Hello,

We build belt-driven axes for handling robots and supply them to one large packaging-machine maker, who reopens our price every year. We need an AC servo motor with a holding brake, an absolute encoder and a toothed-belt pulley, 6,000 a year. We can pay 240 euros each in the first year and will ask for 3% less each year after.

It must give 2.3 N m continuously at 3,000 rpm and 11.2 N m at peak, and hold 4 N m with the power off. The belt loads the shaft with 350 N across and 70 N along it. We expect 20,000 hours.

Our controller has a 565 V DC link and gives 2 A continuously and 8 A at peak. It has a 24 V brake output, a winding temperature input and a Hiperface input. Our cables end in an M16 x 0.75 plug with eight contacts and an M12 x 1 plug, A-coded, with eight.

The machine plate takes a 70 h7 spigot, 2.5 mm high, and four M5 screws on a 90 mm circle, driven from the motor's side. The shaft end is 19 h6 x 35, plain, with an M6 centre thread, because on other axes our couplings clamp on it. The belt is HTD 5M, 15 mm wide, on 32 teeth, its centre 16.5 mm ahead of the plate. There is room for 220 mm behind the plate, plugs included, 50 mm ahead, 90 mm of width and 120 mm of height. The mass limit is 4.5 kg.

The air reaches 40 C and is often humid. The body gets sprayed: IP65. The shaft exit is under our belt guard, where IP21 will do. Surfaces that the belt runs on must not rust. Our fitters change pulleys on site with hand tools and must not mark the shaft.

You are a motor works that assembles by hand at benches, and we know that your tools must pay back within two years. Please design to that.

## Design

## What the belt does to the shaft

The power is 2.3 N m × 314 rad/s = 720 W. The pulley's pitch radius is 32 × 5 / 2π = 25.5 mm, so rated torque pulls the belt with 90 N and peak torque with 440 N. Short peaks therefore exceed the 350 N that the brief gives as the shaft load.

The belt runs 26 mm ahead of the front bearing's centre, and the bearings stand 138 mm apart. At 350 N the front one carries 350 × 164 / 138 = 416 N and the rear one 66 N. A 6004 with 9.4 kN of dynamic capacity lasts (9400 / 416)³ million turns, about 64,000 h at 3,000 rpm.

## Layout at the limits of the space

| Choice | Taken | Rejected, and why |
|---|---|---|
| Drive | motor straight on the pulley | smaller motor with gearbox: adds backlash and another unit to buy |
| Winding | nine teeth, one coil each | overlapping coils: more copper outside the iron, and more handwork |
| Case | extruded tube | die-cast tube: 1.5° of draft over half of 182 mm leaves 2.4 mm a side to machine off |
| Rear bearing | in an inner shield | in the rear cover: opening the cover would release the rotor |
| Sockets | on top, facing the pulley | in the rear cover: 200 of 220 mm is used, too little for a plug |
| Pulley | taper sleeve and nut | set screws: they mark the shaft |

## 2.3 N m from an 80 mm square

The stack is 74 mm across and 60 mm long, with a 43 mm bore. A tooth 8 mm wide at 1.4 T passes 8 × 60 × 1.4 = 0.67 mWb. Each phase has three coils of 120 turns in series, which link 360 × 0.67 mWb = 0.24 V s. With three pole pairs, that gives 1.5 × 3 × 0.24 × √2 = 1.5 N m per ampere.

Rated torque then takes 1.5 A and peak torque about 7.3 A. The voltage between phases at 3,000 rpm peaks at 0.24 × 942 × √3 = 390 V, below the 565 V link. More turns would save current but use up that voltage.

The rotor carries six poles in two rows of magnets. Nine slots and six poles cog every 20°, so the rows stand 10° apart. Both rows use the same sintered yoke half, one of them turned over. Glass-fibre bands bring the rotor to 41.6 mm and leave a 0.7 mm gap.

A 4 mm key carries peak torque from the yokes: 11.2 / 0.012 = 933 N on 28 × 1.5 mm is 22 MPa. The stack is shrunk into the housing with 0.09 mm of interference and bonded. A tab in the housing's keyway backs this up.

## Rotor, brake and shield as one set

A brake fitted deep in a closed housing can't have its gap set by hand. So rotor, brake, both bearings and shield are built on the bench, where the 0.2 mm gap lies open to a feeler gauge. The set then enters from behind.

This fixes the front bearing: its 42 mm outside passes through the 43 mm stator bore. It is also 0.2 mm a side larger than the banded rotor, so it keeps the magnets off the teeth on the way in.

The rear 6202 fixes the shaft lengthwise, because the gaps of brake and encoder are measured from it. The front bearing floats against a wave spring of 55 N. Spring and belt together push 125 N rearward, onto the shield's lip.

The brake is bought, rated 4.5 N m. The encoder is a bought unit without bearings of its own.

## Corners that let a key through

The M5 screws lie inside the motor's square outline. Each corner of the extrusion therefore has a channel along its whole length. Its 5 mm root radius runs around the screw and clears an 8.5 mm head by 0.7 mm.

The same section provides the keyway, the shield's screw ports and two grooves for lead tubes. The end bores are 77 mm, wider than the keyway reaches, so the O-rings seal on unbroken metal. The wall there is only 1.5 mm at the middle of each side.

## A pulley that grips a plain shaft

A slit sleeve with a 1:5 taper closes on the shaft as the nut pushes the pulley up it. At 35 N m and a friction of 0.12, the M24 x 1 nut pushes with 9.5 kN. The taper turns that into 9.5 / (0.10 + 0.12) = 43 kN of grip. At 0.1 on the degreased shaft it holds 43 × 0.1 × 9.5 mm, or about 40 N m, against 11.2.

The taper's half angle, 5.7°, is below the friction angle of 6.8°, so the pulley stays stuck when the nut comes off. Two M4 holes take a puller.

## Leads past the brake

A ring-shaped board links the coils. Phase and thermistor leads run over the brake in two insulating tubes, pass a notch in the shield and rise through the connector's neck. The connector is split at socket height, so the wired sockets are laid in from above. Its zinc halves and the socket plate are earthed. No cable crosses the turning joint.

## Pieces and how they are made

| Piece | Material | Process |
|---|---|---|
| Housing | aluminium 6063-T6 | extruded, bored, tapped, painted |
| Front flange, bearing shield, rear cover | aluminium A380 | die-cast, turned, drilled; cover painted |
| 120 laminations | electrical steel M400-50A | progressive die |
| Two coil formers | PPS-GF40 | moulded |
| Star board | FR4 | etched, routed |
| Shaft | steel C45 | turned, milled, ground |
| Two yoke halves | sintered steel | pressed, bore ground |
| Two balancing rings | brass C360 | turned |
| Connector base and lid | zinc | die-cast, painted |
| Socket plate | aluminium 5052-H32 | stamped, tapped |
| Pulley | sintered stainless steel | pressed, turned, lips rolled |
| Two pulley flanges | stainless steel 304 | stamped |
| Sleeve, nut | stainless steel 303 | turned |

To pay back the tools, the aluminium castings draw along the shaft's axis, and their one cross hole, in the shield, is drilled. Formers, yoke halves and pulley flanges each need one tool for two pieces.

## Order at the bench, and service

1. Wind the stator, heat the housing, drop the stator in from the front and fit the snap ring.
2. Lay the leads through their tubes and screw on the flange.
3. Slide in the rotor set and fasten the shield from behind.
4. Fit earth leads, encoder, connector and rear cover.
5. Clamp the pulley.

On site, a 30 mm spanner, an 8 mm hexagon key and a puller change the pulley. The encoder is reached by taking off the rear cover.

## Check against the brief

| Target | Verdict |
|---|---|
| 2.3 N m at 3,000 rpm, 40 C | to be tested; about 1.5 A, winding estimated at 120 C, thermistors trip at 140 C |
| 11.2 N m within 8 A | to be tested; 7.3 A before saturation. Up to what speed the 565 V allow it must be worked out |
| Hold 4 N m | missed when hot; the brake is rated 4.5 N m, and its magnets weaken with heat. A loss beyond 0.5 / 4.5 = 11% could drop a load on someone, and neodymium magnets at 100 C lose about 9% of their flux, thus 1 - 0.91² = 17% of their pull, which leaves 3.7 N m. Before release a stronger brake must go in, whose least torque when hot lies above 4 N m. Still to be worked out are which brake gives that, and how it fits: the housing's ribs leave 56 mm between them, and the shield's pilot and the brake's lead tube are laid out for 50 mm. The model still has the 4.5 N m brake |
| 350 N across, 70 N along | met; the shaft bends at 8.8 N m / 728 mm³ = 12 MPa in its weakest groove, 36 with a notch factor of 3, where C45 endures about 250; the 6202 lasts about 100,000 h under 125 N along |
| 20,000 h | to be tested; bearings calculate to 64,000 h, but hot grease may end sooner |
| Plate, shaft end, belt and plugs | met: spigot 70 h7 × 2.5, M5 on 90, shaft 19 h6 × 35 with M6, 32 teeth, 16 mm between flanges, belt centre 8.5 + 8 = 16.5 mm, eight contacts a socket. Open: the M16 plug's contact pattern, to be asked of the buyer |
| Brake output, temperature and Hiperface inputs | encoder met, Hiperface; the buyer must say whether the output gives 12 / 24 = 0.5 A, or whatever the stronger brake will need, and whether the input reads PTCs |
| 220 behind, 50 ahead, 90 wide, 120 high | met: 200, 45, 80 and 107 mm |
| 4.5 kg | estimated at 4.0 kg, to be weighed with the stronger brake |
| IP65 body, IP21 shaft | to be tested |
| Rust-free belt surfaces | met, stainless |
| Pulley change without marks | met by layout; grip to be tested |
| 240 euros, less 3% a year | not costed yet, and due before release; extrusion, sintering, shared tools and the bought brake serve it |
| Tool payback | not costed; tool prices must be set against 12,000 motors |

Points that stay open:

- The shaft exit has no seal, only a 0.3 mm gap, so belt dust can reach the shielded bearing. If tests find it there, a sealed 6004 must go in.
- Between spigot and sleeve, 4.5 mm of carbon-steel shaft lies open to humid air, and needs a rust-preventive film that isn't in the model yet.
- The thermistors lag by seconds at peak current, so the controller's current limit must cover that time, which the buyer has yet to confirm.
- Peak torque loads the shaft beyond 350 N, and should stay short. A steady 440 N would leave the front bearing 32,000 h, but pretension adds to it, and its size is a question to the buyer.

design.py (build123d, millimetres) builds the pieces and their assembly, and ends with product, the parts list, where each made piece names the folder of its shop programs. Its other words: bodies: what moves as one, the first standing still; joins: how the copies of a body hold; joints: a tree, each at 0 in the pose drawn; flexible: thin and springy; cables: drawn only; order: each copy with the way it comes from, and how far; show: about six seconds of the product at work; stands: false if it is held, hung or bolted down; mounted: what a wall, door or bench holds; set: formed after fitting; part_of: the larger machine; in_place: wound, tied or threaded where it sits; carries: the load of its use; yearly: how many are made in a year; spec: the ratings, loads, sizes and flows of such a product; drives: what moves each axis; tools: tool points with their payload. Part 1 of 2:

FILE: design.py
"""AC servo motor, flange size 80, with holding brake, absolute encoder and a clamped toothed-belt pulley."""

from math import cos, radians, sin, sqrt, tan

from build123d import *

# Sizes that end in _Y are stations along the shaft, counted backward from the mounting face.

FRAME = 80
AXIS_Z = FRAME / 2
MOTOR_LENGTH = 200
LEAD = 0.5  # lead-in chamfer of bores, spigots and seats
SINK = 0.2  # countersink of tapped holes
REAM = 0.1  # left a side for the reamer
STOCK = 0.5  # on the machined faces of die castings
DRAFT, CORE_DRAFT = 1.5, 4
PITCH = {2.5: 0.45, 3: 0.5, 4: 0.7, 6: 1}  # ISO 261 coarse threads
CLEAR = {2.5: 2.9, 3: 3.4, 4: 4.5, 5: 5.5}  # ISO 273 medium holes

# Front flange: servo mounting face with spigot 70 h7 and four M5 screws on a 90 circle
FLANGE_T, FLANGE_CORNER = 10, 4
SPIGOT_D, SPIGOT_H = 70, 2.5
MOUNT_CIRCLE = 90
POCKET_OUT_R, POCKET_RIB, POCKET_CORNER = 30.5, 10, 2.5
POCKET_IN_R, POCKET_FLOOR_Y = 23, 4
CASE_SCREW_CIRCLE, CASE_SCREW_ANGLE = 85, 59
RECESS_W, RECESS_DEPTH, RECESS_MOUTH = 8.4, 4, 1.5
FLANGE_SCREW, FLANGE_SCREW_L, FLANGE_THREAD_L = 4, 16, 11
COVER_SCREW, COVER_SCREW_L, COVER_THREAD_L = 3, 12, 8
HUB_D, HUB_END_Y, WEB_END_Y = 49, 17, 7
SHAFT_GAP_D = 20.6
MOAT_IN_R, MOAT_OUT_R, MOAT_Y, RIB_CORE = 32.7, 35, 2.5, (9, 4)  # rim, ribs and corners are cored from behind
CORNER_CORE, CORNER_CORE_R, CORNER_CORE_ANGLE = (8, 3.2), 41.5, 31

# Spigots of flange and cover in the housing, each with an O-ring
LAND_D, LAND_L = 77, 5.5  # sealing bore at each end, wider than the keyway reaches
REGISTER_L, REGISTER_WALL, REGISTER_PLAY = 5, 4, 0.06
CORD, GLAND_W, GLAND_DEPTH, GLAND_FROM = 1.5, 2, 1.2, 1.3
CASE_ORING, NECK_ORING = 74, 26

# Housing: one extrusion with a channel in each corner
HOUSING_END_Y = 192
HOUSING_L = HOUSING_END_Y - FLANGE_T
CHANNEL_LIP, CHANNEL_ROOT, CHANNEL_R, LIP_BEVEL = 26, 27.3, 5, 1.8
EXTRUDED_BORE, STATOR_SEAT, SHIELD_SEAT = 70, 74, 72
SHIELD_WAY_D, SHIELD_SEAT_L, SHIELD_PLAY = 72.3, 8, 0.05  # the shield slides down a relieved bore into a short H7 / f7 seat
RIB_W, SHIELD_CIRCLE, PORT_SLIT = 7.6, 64, 1.7  # four inner ribs with tapped screw ports for the shield
SHIELD_SCREW, SHIELD_SCREW_L, PORT_THREAD_L = 4, 25, 14
SCREW_PORT = SHIELD_SCREW - PITCH[SHIELD_SCREW]
RIB_R = (SHIELD_CIRCLE - RIB_W) / 2
DUCT_W, DUCT_FROM = 18, 29.5  # inner rib whose two open grooves hold the lead tubes
HEAD_ROOM_D, HEAD_ROOM_Y = 72, 112  # keeps 3.6 of air round the star board's copper
KEYWAY_W, KEYWAY_R, KEYWAY_ANGLE = 4.4, 38.2, 20  # runs the whole length, and clocks stator and shield
SHRINK_FIT = 0.09
SNAP_D, SNAP_W, SNAP_T, SNAP_GROOVE, SNAP_Y = 75.6, 2.3, 1.5, 1.6, 26.4  # snap ring ahead of the stack

# Stator: nine teeth with one coil each
STACK_Y, SHEETS, SHEET_T = 28, 120, 0.5
STACK_L = SHEETS * SHEET_T
STACK_END_Y = STACK_Y + STACK_L
TEETH, TOOTH_W, STATOR_BORE = 9, 8, 43
TOOTH_ANGLE = 360 / TEETH
SHOE_AT, YOKE_AT, SLOT_MOUTH, SLOT_CORNER = 23, 31, 3, 0.5
PEG_R, PEG_HOLE, PEG_D, PEG_L = 33, 2, 1.8, 2
TAB_W, TAB_R = 4.2, 38
LINER_T, WEDGE_T = 0.25, 0.3  # the wedge laps each lip of the liner by 2.5, which gives 3 of creepage to the core
SEPARATOR_T, SEPARATOR_W, SEPARATOR_R = 0.75, 7.4, 25.1  # reaches from the wedge to the slot's floor
FORMER_D, FORMER_BORE, FORMER_T, FORMER_H = 69, 43.4, 3, 10  # holds the coil heads 3 off the core
LINER_L = STACK_L + 2 * FORMER_T
CHEEK_T, INNER_CHEEK_W, OUTER_CHEEK_W = 1.1, 11, 17
FINGER_W, FINGER_H, FINGER_PLAY = 1.2, 12, 0.15
COIL_HEAD, COIL_GAP, COIL_END_D = 4.5, 0.8, 0.8
BOARD_D, BOARD_BORE, BOARD_T = 66, 44, 1.6
BOARD_Y = STACK_END_Y + FORMER_H
PAD_R, PAD_ANGLE, PAD_HOLE = 27.5, 10, 1  # coil ends
PHASE_R, PHASE_ANGLES, PHASE_HOLE = 31.2, (100, 90, 80), 1.3  # leads U, V, W
PTC_D, PTC_L, PTC_COILS = 3, 6, (1, 0, -1)  # one bead on a coil of each phase, away from the phase leads
PTC_ANGLES = [k * TOOTH_ANGLE for k in PTC_COILS]
CAP_D, CAP_WALL, CAP_L, CAP_HOLE = 3.9, 0.4, 10, 4.2  # second insulation round each sleeved bead, ending 5.9 above the board
CAP_Y = STACK_END_Y + FORMER_T + COIL_HEAD

# Rotor: six crowned poles in two rows, half a cogging period apart; cogging stays near 1% of the rated torque
YOKE_FLATS, YOKE_BORE, YOKE_RIB_D, YOKE_KEY_PLAY, ROW_L = 32, 24, 38.6, 0.1, STACK_L / 2
POLES, ROTOR_D, CROWN_R, BAND_T, SKEW = 6, 41, 16, 0.3, 10
ROW_ANGLES = (180 / POLES + SKEW / 2, 180 / POLES - SKEW / 2)
MAGNET_W, MAGNET_L, MAGNET_PLAY = 16.5, 29.9, 0.1
BALANCE_D, BALANCE_T = 40, 5  # end stops of the magnets, drilled as needed to balance the rotor to G2.5

# Bearings (ISO 15): bore, outside, width, outside of the inner ring, ball
FRONT_BEARING, FRONT_BEARING_Y = (20, 42, 12, 27, 6.35), 3.5  # 6004, floating in an H7 seat
REAR_BEARING, SHIELD_Y = (15, 35, 11, 21.4, 6), 142  # 6202, held between the shield's lip and the brake
WAVE_D, WAVE_BORE, WAVE_T, WAVE_ROOM, WAVE_PRELOAD = 41, 34, 0.4, 1.5, 0.3
SEAT_FLOOR_Y = FRONT_BEARING_Y - WAVE_ROOM

# Shaft: end 19 h6 x 35 with an M6 centre thread (DIN 332)
SHAFT_D, SHAFT_OUT = 19, 35
BEARING_FIT, SLIP_FIT, BEARING_CORNER = 0.01, 0.02, 0.6
COLLAR_D, BRAKE_BORE, STUB_D = 27, 20, 8  # the bearings abut on faces of 23.5 and 19.5, and ask for 23.2 and 19.2
COLLAR_END_Y, ARMATURE_Y, STUB_Y, SHAFT_END_Y = 104, 106, 157, 168
COLLAR_Y = STACK_END_Y + BALANCE_T
RELIEF_W, RELIEF_DEPTH = 2, 0.25
SHAFT_CLIP_D, SHAFT_CLIP_T, CLIP_PLAY = 14.3, 1, 0.1  # DIN 471 15 x 1
YOKE_CLIP_D, YOKE_CLIP_T = 22.9, 1.2  # DIN 471 24 x 1.2
YOKE_CLIP_Y = STACK_Y - BALANCE_T - YOKE_CLIP_T
SHAFT_CLIP_Y = SHIELD_Y + REAR_BEARING[2]
# Keys (DIN 6885 A): width and height, length, radius of the seat's floor, station
BRAKE_KEY, YOKE_KEY = (6, 14, 6.5, 113), (4, 32, 9.5, STACK_Y + ROW_L)
NOSE_THREAD_L, STUB_THREAD_L = 16, 9

# Holding brake, face-mounted. With the brake released and the rotor pushed rearward, its hub is slid up to a feeler gauge and locked by two set screws
BRAKE_D, BRAKE_ROOM_D, BRAKE_CIRCLE, BRAKE_SCREW_L, BRAKE_THREAD_L = 50, 28, 43.5, 20, 8
BRAKE_HUB_D, ARMATURE_L, ARMATURE_T, BRAKE_GAP = 32, 14, 6, 0.2
SET_SCREW, SET_SCREW_L, SET_SCREW_Y, SET_SCREW_ANGLES = 4, 6, 110, (120, 240)
OUTLET, OUTLET_R, OUTLET_Y, OUTLET_ANGLE = (9, 5, 5), 27.5, 127, 117  # insulating outlet of its potted coil
BRAKE_L = SHIELD_Y - ARMATURE_Y - ARMATURE_L - BRAKE_GAP

# Bearing shield
SHIELD_T, SHIELD_WEB, SHIELD_RIM_R, SHIELD_HUB_R, SHIELD_LIP_D = 13, 3.5, 33, 21.5, 29
PILOT_D, PILOT_BORE, PILOT_H = 54, 50.1, 2.5
TUBE_D, TUBE_WALL, TUBE_PLAY, TUBE_X, TUBE_UP = 6, 0.5, 0.2, 4, 31.5  # one tube for the phases, one for the thermistor leads
MOTOR_TUBE_Y, MOTOR_TUBE_L = 112, 48
NOTCH_W, NOTCH_FROM = 16, 28  # open to the rim, so the shield passes over tubes and leads that are already laid
BRAKE_TUBE_D, BRAKE_TUBE_R, BRAKE_TUBE_Y, BRAKE_TUBE_L = 4, 29.5, 133, 17
BOSS_D, EARTH_R, EARTH_ANGLES, SHIELD_THREAD_L = 8, 26, (285, 255), 8
GUIDE_PIN_D, GUIDE_PIN_L, GUIDE_PIN_AT = 4, 8, 4.5  # runs in the housing's keyway
GRIP_D, GRIP_L = 71, 5  # step by which lathe and gripper hold it
SHIELD_END_Y = SHIELD_Y + SHIELD_T

# Encoder
ENCODER_D, ENCODER_L, ENCODER_CIRCLE, ENCODER_EAR_T = 37, 22, 48, 2
ENCODER_HUB_D, ENCODER_HUB_L = 14, 14
PLUG, PLUG_Y, PLUG_R, PLUG_GRIP = (11, 4, 7), 173, 13, 0.1
TERMINAL_T, TERMINAL_REACH, TERMINAL_H, TERMINAL_HOLE, LOCK_WASHER_T = 0.8, 7, 7, 4.3, 0.5

# Rear cover
COVER_T = MOTOR_LENGTH - HOUSING_END_Y
COVER_EAR_T, COVER_ARM_W = 5.5, 35
COVER_CROWN_D, COVER_WALL = 76, 2.5

# Connector: two half shells on a round neck; its z is counted from the seam, its y from the neck
NECK_Y, NECK_D, SEAM_Z = 176, 32, 96
SOCKET_X = 10.5
NOSE, TAIL = -33, 19
SHELL_SIDE = [(10.3, -32), (10.5, -22), (8.4, 0), (6, 15.5)]  # radius of the flanks along y
SHELL_WALL, MOUTH_R = 1.5, 8.3
PLATE_R, PLATE_T, PLATE_FROM, PLATE_PLAY = 9, 2.5, -31.8, 0.2  # plate, sockets and seam lie in liquid gasket, which is not drawn
LID_SCREWS = [(-24, 7.8, 14), (11.5, 4.2, 10)]  # y, height under the head, length
LID_BOSS_D, LID_RECESS_D, LID_PAD_D, LID_PAD_Z = 7.4, 5, 7, 7.5
LID_PILOT_D, LID_PILOT_H, LID_THREAD_L = 5, 0.8, 7.5
NECK_H = SEAM_Z - FRAME
NECK_FLOOR, NECK_SCREW_X = 3.2, 10.2
NECK_WASHER, LID_WASHER, SERRATED_T = (5.5, 3.2), (4.8, 2.7), 0.45  # serrated washers on bare seats earth both half shells
PORT_D, NECK_PILOT_D, NECK_PILOT_H, CABLE_HOLE = 14, 13.8, 2, 11.4
GROMMET_BORE, GROMMET_HEAD, GROMMET_LIP, GROMMET_GRIP = 10.2, 14, 1, 0.1
POWER_TAIL, SOCKET_TAIL, PANEL_NUT_WALL, PANEL_NUT_T = 14, 5, 1.2, 2
TAG_T, TAG_W, TAG_R, TAG_L, TAG_EYE = 0.5, 2.8, 7.4, 7, 1.3  # earthing tag, clamped on the bare plate; its lead is hooked through the eye and soldered
SIGNAL_D, SIGNAL_PITCH, SIGNAL_L, SIGNAL_CIRCLE = 12, 1, 13, 5.5  # M12 x 1, A-coded, IEC 61076-2-101
SIGNAL_BORE, SIGNAL_COLLAR_D, SIGNAL_COLLAR_L = 9.6, 10.5, 1.5  # the collar passes the 10.9 core of the plug's nut
POWER_PIN, SIGNAL_PIN = 1, 0.8

# Power socket, M16 x 0.75. Each contact lies in a chamber of its own, its tip 2.5 and its crimp 3 below the chamber's mouths;
# the plug's sleeves enter the wells. The way through air from a phase to the shell, another phase, brake or thermistor is 5.5 or more
POWER_D, POWER_PITCH, POWER_L, POWER_CIRCLE = 16, 0.75, 6, 7.8
POWER_COLLAR_D, POWER_MOUTH_D, POWER_FLOOR = 12.6, 10.8, 4
POWER_BORE, POWER_BACK, WELL_FLOOR, POWER_RIB_D, POWER_RIB_ANGLE = 11.8, -12, -2.5, 1.2, 305
PIN_TIP, PIN_L, CRIMP_L, CRIMP_WALL, EARTH_LEAD = 1.5, 6.5, 4, 0.35, 1.5  # the earth pin stands ahead, and mates first
# Chambers: angle, pin, well. Their uneven pattern and the rib take the plug one way only
CHAMBERS = {
    **{name: (122 + 52 * k, POWER_PIN, 2.8) for k, name in enumerate(("U", "V", "W", "PE"))},
    **{name: (326 + 36 * k, SIGNAL_PIN, 2) for k, name in enumerate(("T1", "T2", "BR+", "BR-"))},
}
PLATE_THREADS = [(-SOCKET_X, POWER_TAIL, POWER_PITCH), (SOCKET_X, SIGNAL_D, SIGNAL_PITCH)]

# Pulley set: sizes that end in _AT are counted forward from the mounting face
PULLEY_TEETH, PULLEY_D, GROOVE_R, GROOVE_DEPTH, TIP_R = 32, 49.8, 1.6, 2.2, 0.45  # for an HTD 5M belt (ISO 13050); the grooves' flanks are parallel
PULLEY_AT, PULLEY_W = 8.5, 16
GUIDE_D, GUIDE_T, GUIDE_FLAT_D, GUIDE_FLARE, GUIDE_BORE = 54.5, 1, 50, 10, 42.4
GUIDE_SEAT, LIP_D, LIP_H, PULLEY_RECESS_D = 42.2, 43.4, 0.5, 40
STRAIGHT_LIP_H = LIP_H * (LIP_D**2 - PULLEY_RECESS_D**2) / (GUIDE_SEAT**2 - PULLEY_RECESS_D**2)
NUT_AT = 21.5
COLLAR_END_AT, NUT_END_AT, NUT_COLLAR_D, NUT_FLATS, NUT_BLANK_D = 31.5, 38, 39, 30, 35
NUT_CROWN, COLLAR_BEVEL, COLLAR_BEVEL_ANGLE = 20, 1.4, 30
PULLER_THREAD, PULLER_THREAD_L, PULLER_CIRCLE = 4, 7, 34  # under the nut, for a bridge that draws the pulley off its taper
SLEEVE_END_AT, SLEEVE_THREAD, SLEEVE_PITCH, SLEEVE_HEX, SLEEVE_SINK_D = 45, 24, 1, 8, 10.4
SLEEVE_AT, CONE_END_AT, THREAD_AT, SLEEVE_BORE_AT = 7, 20, 23.5, 36
CONE_D, TAPER, NECK_DOWN_D, SLIT_W = 25, 1 / 5, 22.4, 1
SLEEVE_BORE = SHAFT_D + SLIP_FIT  # slides on; the nut closes the jaws
PULLEY_TURN = 10

UP = (Align.CENTER, Align.CENTER, Align.MIN)
DOWN = (Align.CENTER, Align.CENTER, Align.MAX)
OUTWARD = (Align.MIN, Align.CENTER)
UPWARD = (Align.CENTER, Align.MIN)


def lean(height, angle=DRAFT):
    return height * tan(radians(angle))


def polar(r, angle):
    return r * cos(radians(angle)), r * sin(radians(angle))


def half_section(*points):
    """The outline (radius, z) of a body of revolution."""
    with BuildSketch(Plane.XZ) as outline:
        with BuildLine():
            Polyline(*points, close=True)
        make_face()
    return outline.sketch


def ring_pocket(inner, outer, floor, mouth, corner=1.5):
    """The section of a cored annular pocket, with draft and a rounded floor."""
    wider = lean(abs(mouth - floor), CORE_DRAFT)
    with BuildSketch(Plane.XZ) as outline:
        with BuildLine():
            FilletPolyline((inner - wider, mouth), (inner, floor), (outer, floor), (outer + wider, mouth), radius=corner)
            Line((outer + wider, mouth), (inner - wider, mouth))
        make_face()
    return outline.sketch


def drilled_depth(size, length):
    return length + 3 * PITCH[size]


def tapped_hole(size, length):
    """A blind tapped hole that runs down from z = 0, with its countersink and drill point."""
    r, core, deep = size / 2, (size - PITCH[size]) / 2, drilled_depth(size, length)
    with BuildPart(mode=Mode.PRIVATE) as hole:
        revolve(half_section((0, 0), (r + SINK, 0), (r, -SINK), (r, -length), (core, -length), (core, -deep), (0, -deep - lean(core, 20))), Axis.Z)
    return hole.part


def case_screws():
    return PolarLocations(CASE_SCREW_CIRCLE / 2, 4, CASE_SCREW_ANGLE)


def shield_screws():
    return PolarLocations(SHIELD_CIRCLE / 2, 4, 45)


def brake_screws():
    return PolarLocations(BRAKE_CIRCLE / 2, 4, 45)


def lead_tubes():
    return Locations((-TUBE_X, TUBE_UP), (TUBE_X, TUBE_UP))


def radial(r, angle, z=0):
    """At that radius, angle and height, with its own z pointing away from the axis."""
    return Location(Plane((*polar(r, angle), z), x_dir=(0, 0, 1), z_dir=(*polar(1, angle), 0)))


def cross_outline():
    """The motor's section: a square with a channel in each corner for the mounting screws."""
    with BuildSketch() as outline:
        Rectangle(FRAME, FRAME)
        with PolarLocations(0, 4):
            Polygon((CHANNEL_ROOT, CHANNEL_ROOT), (FRAME / 2, CHANNEL_LIP), (FRAME / 2, FRAME / 2), (CHANNEL_LIP, FRAME / 2), align=None, mode=Mode.SUBTRACT)
        corners = outline.vertices().sort_by_distance((0, 0, 0))
        chamfer(corners[4:], LIP_BEVEL)
        fillet(outline.vertices().sort_by_distance((0, 0, 0))[:4], CHANNEL_R)
    return outline.sketch


# ---------------------------------------------------------------- case


def housing_mouth(seat, end, way):
    """The sealing bore at one end, and the lead-in to the seat behind it."""
    steps = [(LAND_D / 2 + 0.3, 0), (LAND_D / 2, 2 * LEAD), (LAND_D / 2, LAND_L), (seat / 2 + LEAD, LAND_L), (seat / 2, LAND_L + 2 * LEAD)]
    return [(r, end + way * z) for r, z in steps]


def stator_bore():
    shoulder, floor = STACK_END_Y - FLANGE_T, HEAD_ROOM_Y - FLANGE_T
    return [*housing_mouth(STATOR_SEAT, 0, 1), (STATOR_SEAT / 2, shoulder), (HEAD_ROOM_D / 2, shoulder), (HEAD_ROOM_D / 2, floor), (RIB_R - 1, floor)]


def shield_bore():
    floor = SHIELD_Y - FLANGE_T
    seat = floor + SHIELD_SEAT_L
    return [*housing_mouth(SHIELD_WAY_D, HOUSING_L, -1), (SHIELD_WAY_D / 2, seat + 2 * LEAD), (SHIELD_SEAT / 2, seat), (SHIELD_SEAT / 2, floor), (RIB_R - 1, floor)]


def make_housing():
    for_flange, for_cover = tapped_hole(FLANGE_SCREW, FLANGE_THREAD_L), tapped_hole(COVER_SCREW, COVER_THREAD_L)
    with BuildPart() as housing:
        with BuildSketch():
            add(cross_outline())
            add(housing_void(), mode=Mode.SUBTRACT)
        extrude(amount=HOUSING_L)
        for bore, end in ((stator_bore(), 0), (shield_bore(), HOUSING_L)):
            revolve(half_section(*bore, (RIB_R - 1, end)), Axis.Z, mode=Mode.SUBTRACT)
        with Locations((0, 0, SNAP_Y - FLANGE_T)):
            Cylinder(SNAP_D / 2, SNAP_GROOVE, align=UP, mode=Mode.SUBTRACT)
        with case_screws():
            with Locations(Rot(180, 0, 0)):
                add(for_flange, mode=Mode.SUBTRACT)
            with Locations((0, 0, HOUSING_L)):
                add(for_cover, mode=Mode.SUBTRACT)
        with Locations((0, 0, SHIELD_Y - FLANGE_T)):
            with shield_screws():
                Cylinder(SHIELD_SCREW / 2, PORT_THREAD_L, align=DOWN, mode=Mode.SUBTRACT)
        with BuildSketch(Plane((0, FRAME / 2, NECK_Y - FLANGE_T), x_dir=(1, 0, 0), z_dir=(0, 1, 0))):
            Circle(PORT_D / 2)
            with GridLocations(2 * NECK_SCREW_X, 0, 2, 1):
                Circle(3 / 2)
        extrude(amount=-FRAME / 4, mode=Mode.SUBTRACT)
    return housing.part


def housing_void():
    with BuildSketch() as void:
        Circle(EXTRUDED_BORE / 2)
        with PolarLocations((SHIELD_CIRCLE + RIB_W) / 2, 4, 45):
            SlotCenterToCenter(RIB_W, RIB_W, mode=Mode.SUBTRACT)
        with Locations((0, DUCT_FROM)):
            RectangleRounded(DUCT_W, DUCT_W, LEAD, align=UPWARD, mode=Mode.SUBTRACT)
        with shield_screws():
            Circle(SCREW_PORT / 2)
            Rectangle(RIB_W, PORT_SLIT, align=(Align.MAX, Align.CENTER))
        with lead_tubes():
            Circle((TUBE_D + TUBE_PLAY) / 2)
            Rectangle(TUBE_D - 1, TUBE_D, align=(Align.CENTER, Align.MAX))
        RectangleRounded(KEYWAY_R, KEYWAY_W, 0.4, rotation=KEYWAY_ANGLE, align=OUTWARD)
    return void.sketch


def register(way):
    """The turned outline of a spigot with its O-ring groove, from its root to its tip."""
    r, root = (LAND_D - REGISTER_PLAY) / 2, LAND_D / 2 - GLAND_DEPTH
    steps = [(r, 0), (r, GLAND_FROM), (root, GLAND_FROM), (root, GLAND_FROM + GLAND_W), (r, GLAND_FROM + GLAND_W), (r, REGISTER_L - LEAD), (r - LEAD, REGISTER_L)]
    return [(x, way * z) for x, z in steps]


def spigot_pocket():
    """One of the four curved pockets between the spigot's rim and the bearing hub."""
    mouth = Plane.XY.offset(-SPIGOT_H)
    with BuildPart() as pocket:
        with BuildSketch(mouth) as outline:
            Circle(POCKET_OUT_R)
            Circle(POCKET_IN_R, mode=Mode.SUBTRACT)
            with Locations(Location((0, POCKET_RIB / sqrt(2)), 45)):
                Rectangle(FRAME, FRAME, align=Align.MIN, mode=Mode.INTERSECT)
            fillet(outline.vertices(), POCKET_CORNER)
        extrude(amount=POCKET_FLOOR_Y + SPIGOT_H)
        draft(pocket.faces().sort_by(Axis.Z)[1:-1], mouth, CORE_DRAFT)
        fillet(pocket.edges().group_by(Axis.Z)[-1], 1)
    return pocket.part


def flange_casting():
    pocket = spigot_pocket()
    front, back, tip = -SPIGOT_H, FLANGE_T + STOCK, FLANGE_T + REGISTER_L
    screw_x, screw_y = polar(CASE_SCREW_CIRCLE / 2, CASE_SCREW_ANGLE)
    seat, gap = FRONT_BEARING[1] / 2 - STOCK, SHAFT_GAP_D / 2 - STOCK
    with BuildPart() as casting:
        with BuildSketch(Plane.XY.offset(back)):
            RectangleRounded(FRAME, FRAME, FLANGE_CORNER)
        extrude(amount=-back - STOCK, taper=1)
        with BuildSketch(Plane.XY.offset(-STOCK)):
            Circle(SPIGOT_D / 2 + STOCK)
        extrude(amount=STOCK - SPIGOT_H, taper=CORE_DRAFT)
        with BuildSketch(Plane.XY.offset(back)):
            Circle(LAND_D / 2 + 2 * STOCK)
        extrude(amount=tip - back, taper=2 * DRAFT)
        revolve(ring_pocket(HUB_D / 2, LAND_D / 2 - REGISTER_WALL, WEB_END_Y, tip), Axis.Z, mode=Mode.SUBTRACT)
        with BuildSketch(Plane.XY.offset(tip)):
            Circle(HUB_D / 2 - lean(tip - WEB_END_Y, CORE_DRAFT))
        extrude(amount=HUB_END_Y - tip, taper=CORE_DRAFT)
        floor = SEAT_FLOOR_Y - STOCK
        revolve(half_section((0, front), (gap - lean(floor - front, CORE_DRAFT), front), (gap, floor), (seat - lean(HUB_END_Y - floor, 2), floor), (seat, HUB_END_Y), (0, HUB_END_Y)), Axis.Z, mode=Mode.SUBTRACT)
        with PolarLocations(0, 4):
            add(pocket, mode=Mode.SUBTRACT)
        revolve(ring_pocket(MOAT_IN_R, MOAT_OUT_R, MOAT_Y, tip, 0.8), Axis.Z, mode=Mode.SUBTRACT)
        with BuildSketch(Plane.XY.offset(WEB_END_Y + 1)):
            with PolarLocations(POCKET_OUT_R - LEAD, 4, 45):
                SlotOverall(*RIB_CORE)
        extrude(amount=MOAT_Y - WEB_END_Y - 1, taper=CORE_DRAFT, mode=Mode.SUBTRACT)
        with BuildSketch(Plane.XY.offset(back)):
            with PolarLocations(CORNER_CORE_R, 4, CORNER_CORE_ANGLE):
                SlotOverall(*CORNER_CORE, rotation=90)
        extrude(amount=MOAT_Y - back, taper=CORE_DRAFT, mode=Mode.SUBTRACT)
        with BuildSketch(Plane.XY.offset(back)):
            with PolarLocations(MOUNT_CIRCLE / 2, 4, 45):
                Circle((CLEAR[5] - STOCK) / 2)
            with case_screws():
                Circle((CLEAR[FLANGE_SCREW] - STOCK) / 2)
        extrude(amount=-back - STOCK, taper=2 * DRAFT, mode=Mode.SUBTRACT)
        with BuildSketch(mode=Mode.PRIVATE) as recess:
            with Locations((screw_x, screw_y + RECESS_W / 3)):
                SlotCenterToCenter(2 * RECESS_W / 3, RECESS_W, rotation=90)
            with Locations((screw_x, FRAME / 2)):
                Rectangle(2 * RECESS_W, RECESS_W, align=(Align.CENTER, Align.MIN))
            fillet(recess.vertices().sort_by_distance((screw_x, FRAME / 2, 0))[:2], RECESS_MOUTH)
        with BuildSketch(Plane.XY.offset(-STOCK)):
            with PolarLocations(0, 4):
                add(recess.sketch)
        extrude(amount=RECESS_DEPTH + STOCK, taper=CORE_DRAFT, mode=Mode.SUBTRACT)
    return casting.part


def make_front_flange():
    seat, gap, spigot = FRONT_BEARING[1] / 2, SHAFT_GAP_D / 2, SPIGOT_D / 2
    with BuildPart() as flange:
        add(flange_casting())
        turned = half_section(
            (gap, LEAD - SPIGOT_H), (gap + LEAD, -SPIGOT_H), (spigot - 2 * LEAD, -SPIGOT_H), (spigot, LEAD - SPIGOT_H), (spigot, 0), (FRAME, 0), (FRAME, FLANGE_T),
            *[(r, FLANGE_T + z) for r, z in register(1)], (LAND_D / 2 - REGISTER_WALL, HUB_END_Y),
            (seat + LEAD, HUB_END_Y), (seat, HUB_END_Y - LEAD), (seat, SEAT_FLOOR_Y), (gap, SEAT_FLOOR_Y))
        revolve(turned, Axis.Z, mode=Mode.INTERSECT)
        with PolarLocations(MOUNT_CIRCLE / 2, 4, 45):
            Hole(CLEAR[5] / 2)
        with case_screws():
            Hole(CLEAR[FLANGE_SCREW] / 2)
    return flange.part


def cover_casting():
    room, floor = LAND_D / 2 - REGISTER_WALL, COVER_T - COVER_WALL
    with BuildPart() as casting:
        with BuildSketch(Plane.XY.offset(-STOCK)):
            add(cross_outline())
        extrude(amount=COVER_T + STOCK, taper=DRAFT)
        with BuildSketch(Plane.XY.offset(COVER_T)) as steps:
            Rectangle(FRAME + 10, FRAME + 10)
            Circle(COVER_CROWN_D / 2, mode=Mode.SUBTRACT)
            with PolarLocations(0, 2, 0, 180):
                Rectangle(2 * FRAME, COVER_ARM_W, mode=Mode.SUBTRACT)
            fillet(steps.vertices().sort_by_distance((0, 0, 0))[:8], 2)
        extrude(amount=COVER_EAR_T - COVER_T, taper=CORE_DRAFT, mode=Mode.SUBTRACT)
        with BuildSketch(Plane.XY.offset(-STOCK)):
            Circle(LAND_D / 2 + STOCK)
        extrude(amount=STOCK - REGISTER_L, taper=2 * DRAFT)
        with BuildSketch(Plane.XY.offset(-REGISTER_L)):
            Circle(room + lean(floor + REGISTER_L, CORE_DRAFT))
        extrude(amount=floor + REGISTER_L, taper=CORE_DRAFT, mode=Mode.SUBTRACT)
        fillet(casting.faces().sort_by_distance((0, 0, floor))[0].edges(), 1.5)
    return casting.part


def make_rear_cover():
    with BuildPart() as cover:
        add(cover_casting())
        revolve(half_section(*register(-1), (FRAME, -REGISTER_L), (FRAME, 0)), Axis.Z, mode=Mode.SUBTRACT)
        with case_screws():
            Hole(CLEAR[COVER_SCREW] / 2)
    return cover.part


def shield_casting():
    front, back = -STOCK, SHIELD_T + STOCK
    rim, seat, lip = SHIELD_SEAT / 2 + STOCK, REAR_BEARING[1] / 2 - STOCK, SHIELD_LIP_D / 2 - STOCK
    floor, slope = REAR_BEARING[2] - STOCK, lean(PILOT_H, CORE_DRAFT)
    with BuildPart() as casting:
        revolve(half_section(
            (seat, front), (PILOT_BORE / 2 - STOCK - slope, front), (PILOT_BORE / 2 - STOCK, -PILOT_H), (PILOT_D / 2 + STOCK, -PILOT_H),
            (PILOT_D / 2 + STOCK + slope, front), (rim + lean(SHIELD_T), front), (rim, back),
            (lip - slope, back), (lip, floor), (seat - lean(floor, 2.5), floor)), Axis.Z)
        revolve(ring_pocket(SHIELD_HUB_R, SHIELD_RIM_R, SHIELD_WEB, back), Axis.Z, mode=Mode.SUBTRACT)
        with BuildSketch(Plane.XY.offset(SHIELD_WEB)):
            with PolarLocations(TAB_R - GUIDE_PIN_L - 3, 1, KEYWAY_ANGLE):
                RectangleRounded(BOSS_D, BOSS_D - 1, 1, align=OUTWARD)
        extrude(amount=SHIELD_T - GRIP_L - SHIELD_WEB, taper=CORE_DRAFT)
        bosses = [(ENCODER_CIRCLE / 2, BOSS_D - 1, (0, 180)), (BRAKE_CIRCLE / 2, BOSS_D - 1, range(45, 360, 90)), (EARTH_R, BOSS_D, EARTH_ANGLES)]
        with BuildSketch(Plane.XY.offset(SHIELD_WEB)):
            for r, width, angles in bosses:
                for angle in angles:
                    with PolarLocations(r - width / 2, 1, angle):
                        SlotCenterToCenter(width, width)
            with PolarLocations((SHIELD_CIRCLE + BOSS_D) / 2, 4, 45):
                SlotCenterToCenter(BOSS_D, BOSS_D)
            Circle(SHIELD_HUB_R - 3.5, mode=Mode.SUBTRACT)
            Circle(SHIELD_SEAT / 2, mode=Mode.INTERSECT)
        extrude(amount=back - SHIELD_WEB, taper=2)
        with BuildSketch(Plane.XY.offset(front)):
            with Locations((0, NOTCH_FROM)):
                RectangleRounded(NOTCH_W, NOTCH_W, 2, align=UPWARD)
        extrude(amount=back - front, taper=-2, mode=Mode.SUBTRACT)
    return casting.part


def make_bearing_shield():
    rim, seat, lip = (SHIELD_SEAT - SHIELD_PLAY) / 2, REAR_BEARING[1] / 2, SHIELD_LIP_D / 2
    drilled = GUIDE_PIN_D / 2 - REAM
    pin_floor = revolve(half_section((0, 0), (drilled, 0), (drilled, -LEAD), (0, -LEAD - lean(drilled, 31))), Axis.Z)
    with BuildPart() as shield:
        add(shield_casting())
        turned = half_section(
            (seat, LEAD), (seat + LEAD, 0), (PILOT_BORE / 2, 0), (PILOT_BORE / 2, LEAD - PILOT_H), (PILOT_BORE / 2 + LEAD, -PILOT_H),
            (PILOT_D / 2 - LEAD, -PILOT_H), (PILOT_D / 2, LEAD - PILOT_H), (PILOT_D / 2, 0), (rim - 0.3, 0), (rim, 2 * LEAD),
            (rim, SHIELD_T - GRIP_L), (GRIP_D / 2, SHIELD_T - GRIP_L), (GRIP_D / 2, SHIELD_T), (lip, SHIELD_T), (lip, REAR_BEARING[2]), (seat, REAR_BEARING[2]))
        revolve(turned, Axis.Z, mode=Mode.INTERSECT)
        with brake_screws():
            Hole(CLEAR[3] / 2)
        with shield_screws():
            Hole(CLEAR[SHIELD_SCREW] / 2)
        with Locations(polar(BRAKE_TUBE_R, OUTLET_ANGLE)):
            Hole((BRAKE_TUBE_D + TUBE_PLAY) / 2)
        with Locations(radial(TAB_R - GUIDE_PIN_L, KEYWAY_ANGLE, GUIDE_PIN_AT)):
            Cylinder(GUIDE_PIN_D / 2, GUIDE_PIN_L, align=UP, mode=Mode.SUBTRACT)
            add(pin_floor, mode=Mode.SUBTRACT)
        for_encoder, for_earth = tapped_hole(3, SHIELD_THREAD_L), tapped_hole(4, SHIELD_THREAD_L)
        with Locations((ENCODER_CIRCLE / 2, 0, SHIELD_T), (-ENCODER_CIRCLE / 2, 0, SHIELD_T)):
            add(for_encoder, mode=Mode.SUBTRACT)
        with Locations(*[(*polar(EARTH_R, a), SHIELD_T) for a in EARTH_ANGLES]):
            add(for_earth, mode=Mode.SUBTRACT)
    return shield.part


# ---------------------------------------------------------------- stator


def slot_corners(inset=0.0):
    """The winding slot between the tooth on +x and the next one."""
    half = TOOTH_ANGLE / 2
    shoe, yoke, flank = SHOE_AT + inset, YOKE_AT - inset, TOOTH_W / 2 + inset
    side = [Vector(shoe, lean(shoe, half)), Vector(shoe, flank), Vector(yoke, flank), Vector(yoke, lean(yoke, half))]
    return side + [Vector(p.X, -p.Y).rotate(Axis.Z, TOOTH_ANGLE) for p in side[2:0:-1]]


def slot_outline(inset=0.0):
    with BuildSketch() as slot:
        Polygon(*slot_corners(inset), align=None)
        fillet(slot.vertices(), SLOT_CORNER - inset)
    return slot.sketch


def open_slot(inset=0.0):
    outline = slot_outline(inset)
    with BuildSketch() as slot:
        add(outline)
        with PolarLocations(SHOE_AT, 1, TOOTH_ANGLE / 2):
            Rectangle(5, SLOT_MOUTH)
    return slot.sketch


def make_stator_lamination():
    slot = open_slot()
    with BuildPart() as lamination:
        with BuildSketch():
            Circle((STATOR_SEAT + SHRINK_FIT) / 2)
            RectangleRounded(TAB_R, TAB_W, 0.3, rotation=KEYWAY_ANGLE, align=OUTWARD)
            Circle(STATOR_BORE / 2, mode=Mode.SUBTRACT)
            with PolarLocations(0, TEETH):
                add(slot, mode=Mode.SUBTRACT)
            with PolarLocations(PEG_R, 2, 120, 240):
                Circle(PEG_HOLE / 2, mode=Mode.SUBTRACT)
        extrude(amount=SHEET_T)
    return lamination.part


def make_slot_liner():
    with BuildPart() as liner:
        with BuildSketch():
            add(slot_outline())
            add(open_slot(LINER_T), mode=Mode.SUBTRACT)
        extrude(amount=LINER_L)
    return liner.part


def make_slot_wedge():
    """A creased strip that closes the slot from flank to flank, between the coils and the liner's lips."""
    with BuildPart() as wedge:
        with BuildSketch():
            add(slot_outline(LINER_T))
            RegularPolygon(SHOE_AT + LINER_T + WEDGE_T, TEETH, major_radius=False, rotation=TOOTH_ANGLE / 2, mode=Mode.INTERSECT)
        extrude(amount=LINER_L)
    return wedge.part


def make_phase_separator():
    with BuildPart() as separator:
        Box(SEPARATOR_W, SEPARATOR_T, STACK_L + 2 * (FORMER_T + COIL_HEAD), align=(*OUTWARD, Align.CENTER))
    return separator.part


def upstand(at, length, width, top):
    """A drafted wall on the coil former, running outward from the radius `at`."""
    with BuildPart() as wall:
        with BuildSketch(Plane((at, 0, FORMER_T))):
            Rectangle(length, width, align=OUTWARD)
        extrude(amount=top - FORMER_T)
        draft(wall.faces().filter_by(Axis.Z, reverse=True), Plane.XY.offset(FORMER_T), 1)
    return wall.part


def make_coil_former():
    slot = open_slot()
    cheeks = [upstand(SHOE_AT - CHEEK_T - 0.1, CHEEK_T, INNER_CHEEK_W, FORMER_H), upstand(YOKE_AT + 0.1, CHEEK_T, OUTER_CHEEK_W, FORMER_H)]
    board_rest = upstand(YOKE_AT + LEAD, BOARD_D / 2 - YOKE_AT, FORMER_T, FORMER_H)
    finger = upstand(BOARD_D / 2 + FINGER_PLAY, FINGER_W, 2 * FINGER_W, FINGER_H)
    with BuildPart() as former:
        with BuildSketch():
            Circle(FORMER_D / 2)
            Circle(FORMER_BORE / 2, mode=Mode.SUBTRACT)
            with PolarLocations(0, TEETH):
                add(slot, mode=Mode.SUBTRACT)
        extrude(amount=FORMER_T)
        with PolarLocations(0, TEETH):
            add(cheeks)
        with PolarLocations(0, 3, TOOTH_ANGLE):
            add(board_rest)
            add(finger)
        with PolarLocations(PEG_R, 2, 120, 240):
            Cone(PEG_D / 2 - lean(PEG_L, CORE_DRAFT), PEG_D / 2, PEG_L, align=DOWN)
    return former.part


def make_coil():
    with BuildPart() as coil:
        for at in (SHOE_AT + LINER_T + WEDGE_T, YOKE_AT - LINER_T - 0.3):
            with BuildSketch(Plane.YZ.offset(at)):
                RectangleRounded(2 * lean(at, TOOTH_ANGLE / 2) - COIL_GAP, LINER_L + 2 * COIL_HEAD, COIL_HEAD - 1)
        loft(ruled=True)
        Box(FRAME, TOOTH_W + 2 * LINER_T, LINER_L, mode=Mode.SUBTRACT)
        with BuildSketch(Plane.XY.offset(LINER_L / 2 + 1)):
            with Locations(polar(PAD_R, PAD_ANGLE), polar(PAD_R, -PAD_ANGLE)):
                Circle(COIL_END_D / 2)
        extrude(amount=FORMER_H - FORMER_T + BOARD_T)
    return coil.part


def make_star_board():
    with BuildPart() as board:
        with BuildSketch():
            Circle(BOARD_D / 2)
            Circle(BOARD_BORE / 2, mode=Mode.SUBTRACT)
            with PolarLocations(PAD_R, 2 * TEETH, PAD_ANGLE):
                Circle(PAD_HOLE / 2, mode=Mode.SUBTRACT)
            with Locations(*[polar(PHASE_R, a) for a in PHASE_ANGLES]):
                Circle(PHASE_HOLE / 2, mode=Mode.SUBTRACT)
            with Locations(*[polar(PAD_R, a) for a in PTC_ANGLES]):
                Circle(CAP_HOLE / 2, mode=Mode.SUBTRACT)
        extrude(amount=BOARD_T)
    return board.part


def make_thermistor():
    with BuildPart() as thermistor:
        Cylinder(PTC_D / 2, PTC_L, align=UP)
        fillet(thermistor.edges().sort_by(Axis.Z)[-1], 0.3)
    return thermistor.part


def make_thermistor_cap():
    with BuildPart() as cap:
        Cylinder(CAP_D / 2, CAP_L, align=UP)
        with Locations((0, 0, CAP_WALL)):
            Cylinder(CAP_D / 2 - CAP_WALL, CAP_L, align=UP, mode=Mode.SUBTRACT)
    return cap.part


# ---------------------------------------------------------------- rotor

# The shaft's steps from the nose back: diameter, start, end, and whether it is ground
SHAFT_STEPS = [
    (SHAFT_D, -SHAFT_OUT, 0, True),
    (FRONT_BEARING[0] + BEARING_FIT, 0, FRONT_BEARING_Y + FRONT_BEARING[2], True),
    (YOKE_BORE - SLIP_FIT, FRONT_BEARING_Y + FRONT_BEARING[2], COLLAR_Y, True),
    (COLLAR_D, COLLAR_Y, COLLAR_END_Y, False),
    (BRAKE_BORE - SLIP_FIT, COLLAR_END_Y, SHIELD_Y, True),
    (REAR_BEARING[0] + BEARING_FIT, SHIELD_Y, STUB_Y, True),
    (STUB_D - SLIP_FIT, STUB_Y, SHAFT_END_Y, True),
]
# Circlip grooves: diameter, start and width
SHAFT_CLIPS = [(YOKE_CLIP_D, YOKE_CLIP_Y - CLIP_PLAY, YOKE_CLIP_T + CLIP_PLAY), (SHAFT_CLIP_D, SHAFT_CLIP_Y, SHAFT_CLIP_T + CLIP_PLAY)]
# Grinding reliefs beside the shoulders: diameter and start
SHAFT_RELIEFS = [(round(d) - 2 * RELIEF_DEPTH, end - RELIEF_W if end <= COLLAR_Y else start) for d, start, end, ground in SHAFT_STEPS if ground]


def make_shaft():
    outline = []
    for d, start, end, _ in SHAFT_STEPS:
        r = d / 2
        if end <= COLLAR_Y:
            outline += [(r - LEAD / 2, start), (r, start + LEAD), (r, end)]
        elif start >= COLLAR_END_Y:
            outline += [(r, start), (r, end - LEAD), (r - LEAD / 2, end)]
        else:
            outline += [(r, start), (r, end)]
    with BuildPart() as shaft:
        revolve(half_section((0, -SHAFT_OUT), *outline, (0, SHAFT_END_Y)), Axis.Z)
        for d, start, width in [*[(d, start, RELIEF_W) for d, start in SHAFT_RELIEFS], *SHAFT_CLIPS]:
            revolve(half_section((d / 2, start), (COLLAR_D, start), (COLLAR_D, start + width), (d / 2, start + width)), Axis.Z, mode=Mode.SUBTRACT)
        for width, length, floor, y in (YOKE_KEY, BRAKE_KEY):
            with BuildSketch(Plane.YZ.offset(floor)):
                with Locations((0, y)):
                    SlotOverall(length, width, rotation=90)
            extrude(amount=width, mode=Mode.SUBTRACT)
        nose, stub = tapped_hole(6, NOSE_THREAD_L), tapped_hole(4, STUB_THREAD_L)
        with Locations(Location((0, 0, -SHAFT_OUT), (180, 0, 0))):
            add(nose, mode=Mode.SUBTRACT)
        with Locations((0, 0, SHAFT_END_Y)):
            add(stub, mode=Mode.SUBTRACT)
    return shaft.part


def hub_keyway(key, play):
    width, _, floor, _ = key
    with BuildSketch() as keyway:
        RectangleRounded(floor + width + 0.3, width + play, 0.2, align=OUTWARD)
    return keyway.sketch


def make_rotor_yoke():
    """One row's half. Its keyway lies half the skew off a rib, so the second half, turned over, gives the step."""
    keyway = hub_keyway(YOKE_KEY, YOKE_KEY_PLAY)
    with BuildPart() as yoke:
        with BuildSketch():
            add(yoke_outline())
            Circle(YOKE_BORE / 2, mode=Mode.SUBTRACT)
        extrude(amount=ROW_L)
        chamfer(yoke.edges().filter_by(GeomType.CIRCLE).group_by(SortBy.RADIUS)[0], LEAD)
        extrude(keyway, ROW_L, mode=Mode.SUBTRACT)
    return yoke.part


def yoke_outline():
    """Six flat beds for the magnets, with a locating rib between each two."""
    with BuildSketch() as outline:
        Circle(YOKE_RIB_D / 2)
        with PolarLocations(YOKE_FLATS / 2, POLES, ROW_ANGLES[0]):
            Rectangle(MAGNET_W, MAGNET_W + MAGNET_PLAY, align=OUTWARD, mode=Mode.SUBTRACT)
    return outline.sketch


def make_balancing_ring():
    with BuildPart() as ring:
        Cylinder(BALANCE_D / 2, BALANCE_T, align=UP)
        Hole(YOKE_BORE / 2)
        chamfer(ring.edges().filter_by(GeomType.CIRCLE).group_by(SortBy.RADIUS)[0], LEAD)
    return ring.part


def make_rotor_magnet():
    with BuildPart() as magnet:
        with BuildSketch():
            with Locations((ROTOR_D / 2 - CROWN_R, 0)):
                Circle(CROWN_R)
            with Locations((YOKE_FLATS / 2, 0)):
                Rectangle(MAGNET_W, MAGNET_W, align=OUTWARD, mode=Mode.INTERSECT)
        extrude(amount=MAGNET_L)
    return magnet.part


def banded_outline(over):
    """The line of a tape that is drawn taut round one row, that far over the crowns."""
    reach = (CROWN_R + over) / CROWN_R
    x, y = ROTOR_D / 2 - CROWN_R + reach * sqrt(CROWN_R**2 - MAGNET_W**2 / 4), reach * MAGNET_W / 2
    crowns = [[Vector(p).rotate(Axis.Z, 360 * k / POLES) for p in ((x, -y), (ROTOR_D / 2 + over, 0), (x, y))] for k in range(POLES)]
    with BuildSketch() as outline:
        with BuildLine():
            for k, crown in enumerate(crowns):
                Line(crowns[k - 1][-1], crown[0])
                ThreePointArc(*crown)
        make_face()
    return outline.sketch


def make_rotor_band():
    with BuildPart() as band:
        with BuildSketch():
            add(banded_outline(BAND_T))
            add(banded_outline(0), mode=Mode.SUBTRACT)
        extrude(amount=MAGNET_L)
    return band.part


def make_key(width, length):
    with BuildPart() as key:
        with BuildSketch(Plane.YZ):
            SlotOverall(length, width, rotation=90)
        extrude(amount=width)
    return key.part


# ---------------------------------------------------------------- bearings, brake and encoder


def make_inner_ring(bore, outside, width, ring, ball):
    with BuildPart() as inner:
        Cylinder(ring / 2, width, align=UP)
        Hole(bore / 2)
        chamfer(inner.edges().filter_by(GeomType.CIRCLE).sort_by(SortBy.RADIUS)[:2], BEARING_CORNER)
        with Locations((0, 0, width / 2)):
            Torus((bore + outside) / 4, ball / 2 + 0.04, mode=Mode.SUBTRACT)
    return inner.part


def make_outer_ring(bore, outside, width, ring, ball):
    with BuildPart() as outer:
        Cylinder(outside / 2, width, align=UP)
        chamfer(outer.edges().filter_by(GeomType.CIRCLE), BEARING_CORNER)
        Hole(ring / 2 + 0.1)
        with Locations((0, 0, width / 2)):
            Torus((bore + outside) / 4, ball / 2)
    return outer.part


def make_wave_spring():  # three waves, 3 high when free and 55 N as fitted; drawn 0.3 higher than its room
    swing = (WAVE_ROOM + WAVE_PRELOAD - WAVE_T) / 2
    rims = [Edge.make_spline([Vector(*polar(d / 2, a), swing * (1 - cos(radians(3 * a)))) for a in range(0, 360, 10)], periodic=True) for d in (WAVE_BORE, WAVE_D)]
    with BuildPart() as spring:
        extrude(Face.make_surface_from_curves(*rims), WAVE_T, dir=(0, 0, 1))
    return spring.part


def make_shaft_circlip(groove, thickness):
    with BuildPart() as clip:
        with BuildSketch():
            with Locations((0, -0.4)):
                Circle(groove / 2 + 1.8)
            with PolarLocations(groove / 2 + 1.9, 2, 73, 68):
                Circle(1.7)
                Circle(0.85, mode=Mode.SUBTRACT)
            Circle(groove / 2, mode=Mode.SUBTRACT)
            with Locations((0, groove / 2)):
                Rectangle(1.6, 8, mode=Mode.SUBTRACT)
        extrude(amount=thickness)
    return clip.part


def make_snap_ring():
    with BuildPart() as ring:
        with BuildSketch():
            Circle(SNAP_D / 2)
            Circle(SNAP_D / 2 - SNAP_W, mode=Mode.SUBTRACT)
            with Locations((0, SNAP_D / 2)):
                Rectangle(8, 8, mode=Mode.SUBTRACT)
        extrude(amount=SNAP_T)
    return ring.part


def make_plain_ring(outside, bore, length):  # lock washers and lead tubes
    with BuildPart() as ring:
        Cylinder(outside / 2, length, align=UP)
        Hole(bore / 2)
    return ring.part


def make_o_ring(bore):
    with BuildPart() as ring:
        Torus((bore + CORD) / 2, CORD / 2)
    return ring.part


def make_guide_pin():
    with BuildPart() as pin:
        Cylinder(GUIDE_PIN_D / 2, GUIDE_PIN_L, align=UP)
        chamfer(pin.edges().filter_by(GeomType.CIRCLE), 0.3)
    return pin.part


def make_brake_magnet():
    thread = tapped_hole(3, BRAKE_THREAD_L)
    with BuildPart() as magnet:
        Cylinder(BRAKE_D / 2, BRAKE_L, align=DOWN)
        chamfer(magnet.edges().sort_by(Axis.Z)[-1], LEAD)
        Hole(BRAKE_ROOM_D / 2)
        with brake_screws():
            add(thread, mode=Mode.SUBTRACT)
        with Locations((0, 0, OUTLET_Y - SHIELD_Y)):
            with PolarLocations(OUTLET_R, 1, OUTLET_ANGLE):
                Box(*OUTLET, mode=Mode.SUBTRACT)
    return magnet.part


def make_brake_outlet():
    with BuildPart() as outlet:
        Box(*OUTLET)
    return outlet.part


def make_brake_armature():
    with BuildPart() as armature:
        Cylinder(BRAKE_HUB_D / 2, ARMATURE_L, align=UP)
        with Locations((0, 0, ARMATURE_L)):
            Cylinder(BRAKE_D / 2, ARMATURE_T, align=DOWN)
        Hole(BRAKE_BORE / 2)
        chamfer(armature.edges().filter_by(GeomType.CIRCLE).group_by(Axis.Z)[0], LEAD)
        extrude(hub_keyway(BRAKE_KEY, SLIP_FIT), ARMATURE_L, mode=Mode.SUBTRACT)
        with Locations(*[radial(0, a, SET_SCREW_Y - ARMATURE_Y) for a in SET_SCREW_ANGLES]):
            Cylinder(SET_SCREW / 2, BRAKE_HUB_D, align=UP, mode=Mode.SUBTRACT)
    return armature.part


def make_encoder_body():
    with BuildPart() as body:
        Cylinder(ENCODER_D / 2, ENCODER_L, align=UP)
        with BuildSketch():
            SlotCenterToCenter(ENCODER_CIRCLE, BOSS_D)
        extrude(amount=ENCODER_EAR_T)
        with PolarLocations(ENCODER_CIRCLE / 2, 2):
            Hole(CLEAR[3] / 2)
        Hole(ENCODER_HUB_D / 2 + LEAD)
        Cylinder(SHIELD_LIP_D / 2 - 0.05, 1, align=DOWN)
        with Locations((0, 0, -1)):
            Cylinder(SHIELD_LIP_D / 2 - 2, 4, align=UP, mode=Mode.SUBTRACT)
        with BuildSketch(Plane((0, PLUG_R, PLUG_Y - SHIELD_END_Y), x_dir=(-1, 0, 0), z_dir=(0, 1, 0))):
            add(plug_outline())
        extrude(amount=PLUG[2], mode=Mode.SUBTRACT)
    return body.part


def make_encoder_rotor():
    with BuildPart() as rotor:
        Cylinder(ENCODER_HUB_D / 2, ENCODER_HUB_L, align=UP)
        Cylinder(STUB_D / 2, SHAFT_END_Y - STUB_Y + LEAD, align=UP, mode=Mode.SUBTRACT)
        Hole(CLEAR[4] / 2)
        chamfer(rotor.edges().group_by(Axis.Z)[0], 0.3)
    return rotor.part


def plug_outline(grip=0.0):
    with BuildSketch() as outline:
        Rectangle(PLUG[0] + grip, PLUG[1])
        with Locations((PLUG[0] / 4, -PLUG[1] / 2)):
            Rectangle(1.5, 1.5)  # polarising key
    return outline.sketch


def make_encoder_plug():
    with BuildPart() as plug:
        extrude(plug_outline(PLUG_GRIP), PLUG[2])
    return plug.part

def make_earth_terminal():
    with BuildPart() as terminal:
        with BuildSketch():
            Circle(BOSS_D / 2)
            Rectangle(TERMINAL_REACH, 3, align=OUTWARD)
            Circle(TERMINAL_HOLE / 2, mode=Mode.SUBTRACT)
        extrude(amount=TERMINAL_T)
        with Locations((TERMINAL_REACH, 0)):
            Cylinder(1.8, TERMINAL_H, align=UP)
    return terminal.part


# ---------------------------------------------------------------- connector


def shell_section(inside):
    """Half of the connector's long section (radius, y): its skin, or its room with the groove for the socket plate."""
    with BuildSketch() as section:
        with BuildLine():
            if inside:
                side = [(r - SHELL_WALL, y) for r, y in SHELL_SIDE[1:]]
                front, back, floor = PLATE_FROM - PLATE_PLAY / 2, PLATE_FROM + PLATE_T + PLATE_PLAY / 2, PLATE_R + PLATE_PLAY
                mouth = [(MOUTH_R, NOSE), (MOUTH_R, front - 0.2), (floor, front), (floor, back), (MOUTH_R, back + 0.2), (MOUTH_R, back + SHELL_WALL), (PLATE_R, back + SHELL_WALL + 1)]
                end = TAIL - SHELL_WALL
                Polyline((0, end), (0, NOSE), *mouth)
                flank = Spline(mouth[-1], *side)
            else:
                end = TAIL
                flank = Spline(*SHELL_SIDE)
                Polyline((0, end), (0, NOSE), (SHELL_SIDE[0][0] - 1, NOSE))
                TangentArc(flank @ 0, (SHELL_SIDE[0][0] - 1, NOSE), tangent=-(flank % 0))
            TangentArc(flank @ 1, (SHELL_WALL + LEAD, end), tangent=flank % 1)
            Line((SHELL_WALL + LEAD, end), (0, end))
        make_face()
    return section.sketch


def shell_midwall():
    """A long section that runs inside the wall: it parts the two halves of the dies."""
    return Polygon((0, TAIL - 1), (0, NOSE), (MOUTH_R + 0.3, NOSE), *[(r - SHELL_WALL / 2, y) for r, y in SHELL_SIDE], (3, TAIL - 1), align=None, mode=Mode.PRIVATE)


def shell_body(section, side):
    """A long section swept round a half stadium, above (side 1) or below (side -1) the seam."""
    with BuildPart(mode=Mode.PRIVATE) as body:
        upright = Plane((SOCKET_X, 0, 0), x_dir=(0, 0, side), z_dir=(-side, 0, 0))
        extrude(upright * section, 2 * SOCKET_X, dir=(-1, 0, 0))
        flank = revolve(upright * section, Axis((SOCKET_X, 0, 0), (0, side, 0)), 90)
        mirror(flank, Plane.YZ)
    return body.part


def base_casting():
    skin, room = shell_body(shell_section(False), -1), shell_body(shell_section(True), -1)
    floor, gland, slope = NECK_FLOOR - NECK_H, NECK_ORING / 2, lean(GLAND_DEPTH, CORE_DRAFT)
    with BuildPart() as casting:
        add(skin)
        Cone(NECK_D / 2, NECK_D / 2 + lean(NECK_H, 1), NECK_H, align=DOWN)
        with Locations((0, 0, -NECK_H)):
            Cone(NECK_PILOT_D / 2 - lean(NECK_PILOT_H, CORE_DRAFT), NECK_PILOT_D / 2, NECK_PILOT_H, align=DOWN)
        add(room, mode=Mode.SUBTRACT)
        revolve(half_section((gland - slope, -NECK_H), (gland + GLAND_W + slope, -NECK_H), (gland + GLAND_W, GLAND_DEPTH - NECK_H), (gland, GLAND_DEPTH - NECK_H)), Axis.Z, mode=Mode.SUBTRACT)
        Cone(NECK_D / 2 - SHELL_WALL, NECK_D / 2 - SHELL_WALL + lean(-floor), -floor, align=DOWN, mode=Mode.SUBTRACT)
        with Locations((0, 0, floor)):
            Cone(CABLE_HOLE / 2, CABLE_HOLE / 2 + lean(NECK_FLOOR + NECK_PILOT_H, CORE_DRAFT), NECK_FLOOR + NECK_PILOT_H, align=DOWN, mode=Mode.SUBTRACT)
        for (y, _, _), depth in zip(LID_SCREWS, (SHELL_SIDE[0][0], 1 - floor)):
            with Locations((0, y)):
                Cone(LID_BOSS_D / 2, LID_BOSS_D / 2 - lean(depth), depth, align=DOWN)
                Cone(LID_PILOT_D / 2 - 0.1, LID_PILOT_D / 2 + 0.1, LID_PILOT_H + 0.2, align=DOWN, mode=Mode.SUBTRACT)
    return casting.part


def make_connector_base():
    with BuildPart() as base:
        add(base_casting())
        with Locations((-NECK_SCREW_X, 0, -NECK_H), (NECK_SCREW_X, 0, -NECK_H)):
            Cylinder(CLEAR[3] / 2, NECK_FLOOR, align=UP, mode=Mode.SUBTRACT)
        thread = tapped_hole(2.5, LID_THREAD_L)
        with Locations(*[(0, y) for y, _, _ in LID_SCREWS]):
            add(thread, mode=Mode.SUBTRACT)
    return base.part


def make_connector_lid():
    skin, room = shell_body(shell_section(False), 1), shell_body(shell_section(True), 1)
    with BuildPart() as lid:
        add(skin)
        with Locations((0, LID_SCREWS[1][0], LID_PAD_Z)):
            Cone(LID_PAD_D / 2 + lean(2, 30), LID_PAD_D / 2, 2, align=DOWN)
        with BuildPart(mode=Mode.SUBTRACT):
            add(room)
            with Locations(*[(0, y) for y, _, _ in LID_SCREWS]):
                Cone(LID_BOSS_D / 2 - 0.2, LID_BOSS_D / 2 + lean(NECK_H) - 0.2, NECK_H, align=UP, mode=Mode.SUBTRACT)
        for y, head, _ in LID_SCREWS:
            seat = head - SERRATED_T
            with Locations((0, y)):
                Cone(LID_PILOT_D / 2 - 0.2, LID_PILOT_D / 2, LID_PILOT_H, align=DOWN)
            with Locations((0, y, seat)):
                Cone(LID_RECESS_D / 2, LID_RECESS_D / 2 + lean(5, CORE_DRAFT), 5, align=UP, mode=Mode.SUBTRACT)
                Cone(CLEAR[2.5] / 2 - 0.1, CLEAR[2.5] / 2 + lean(seat) - 0.1, seat + LID_PILOT_H, align=DOWN, mode=Mode.SUBTRACT)
    return lid.part


def make_panel_nut(size):
    with BuildPart() as nut:
        Cylinder(size / 2 + PANEL_NUT_WALL, PANEL_NUT_T, align=DOWN)
        Hole(size / 2)
        with Locations((0, 0, -PANEL_NUT_T)):
            Box(1.5, 2 * size, 0.6, align=UP, mode=Mode.SUBTRACT)
    return nut.part


def make_earthing_tag():
    with BuildPart() as tag:
        with BuildSketch():
            Circle(TAG_R + TAG_T / 2)
            Rectangle(TAG_R + TAG_T, TAG_W, align=OUTWARD)
            Circle(SIGNAL_D / 2 + 0.1, mode=Mode.SUBTRACT)
        extrude(amount=-TAG_T)
        with Locations((TAG_R, 0)):
            Box(TAG_T, TAG_W, TAG_L, align=(*OUTWARD, Align.MAX))
        with Locations((TAG_R + TAG_T / 2, 0, TAG_W / 2 - TAG_L)):
            Cylinder(TAG_EYE / 2, TAG_T, rotation=(0, 90, 0), mode=Mode.SUBTRACT)
    return tag.part


def make_cable_grommet():
    length = NECK_FLOOR + NECK_PILOT_H
    with BuildPart() as grommet:
        Cone(CABLE_HOLE / 2 + GROMMET_GRIP, CABLE_HOLE / 2 + GROMMET_GRIP + lean(length, CORE_DRAFT), length, align=DOWN)
        Cylinder(GROMMET_HEAD / 2, GROMMET_LIP, align=UP)
        Hole(GROMMET_BORE / 2)
        fillet(grommet.edges().group_by(Axis.Z)[-1], 0.8 * GROMMET_LIP)
    return grommet.part


def make_socket_plate():
    with BuildPart() as plate:
        with BuildSketch():
            SlotCenterToCenter(2 * SOCKET_X, 2 * PLATE_R)
        extrude(amount=-PLATE_T)
        for x, size, _ in PLATE_THREADS:
            with Locations((x, 0)):
                Hole(size / 2)
    return plate.part
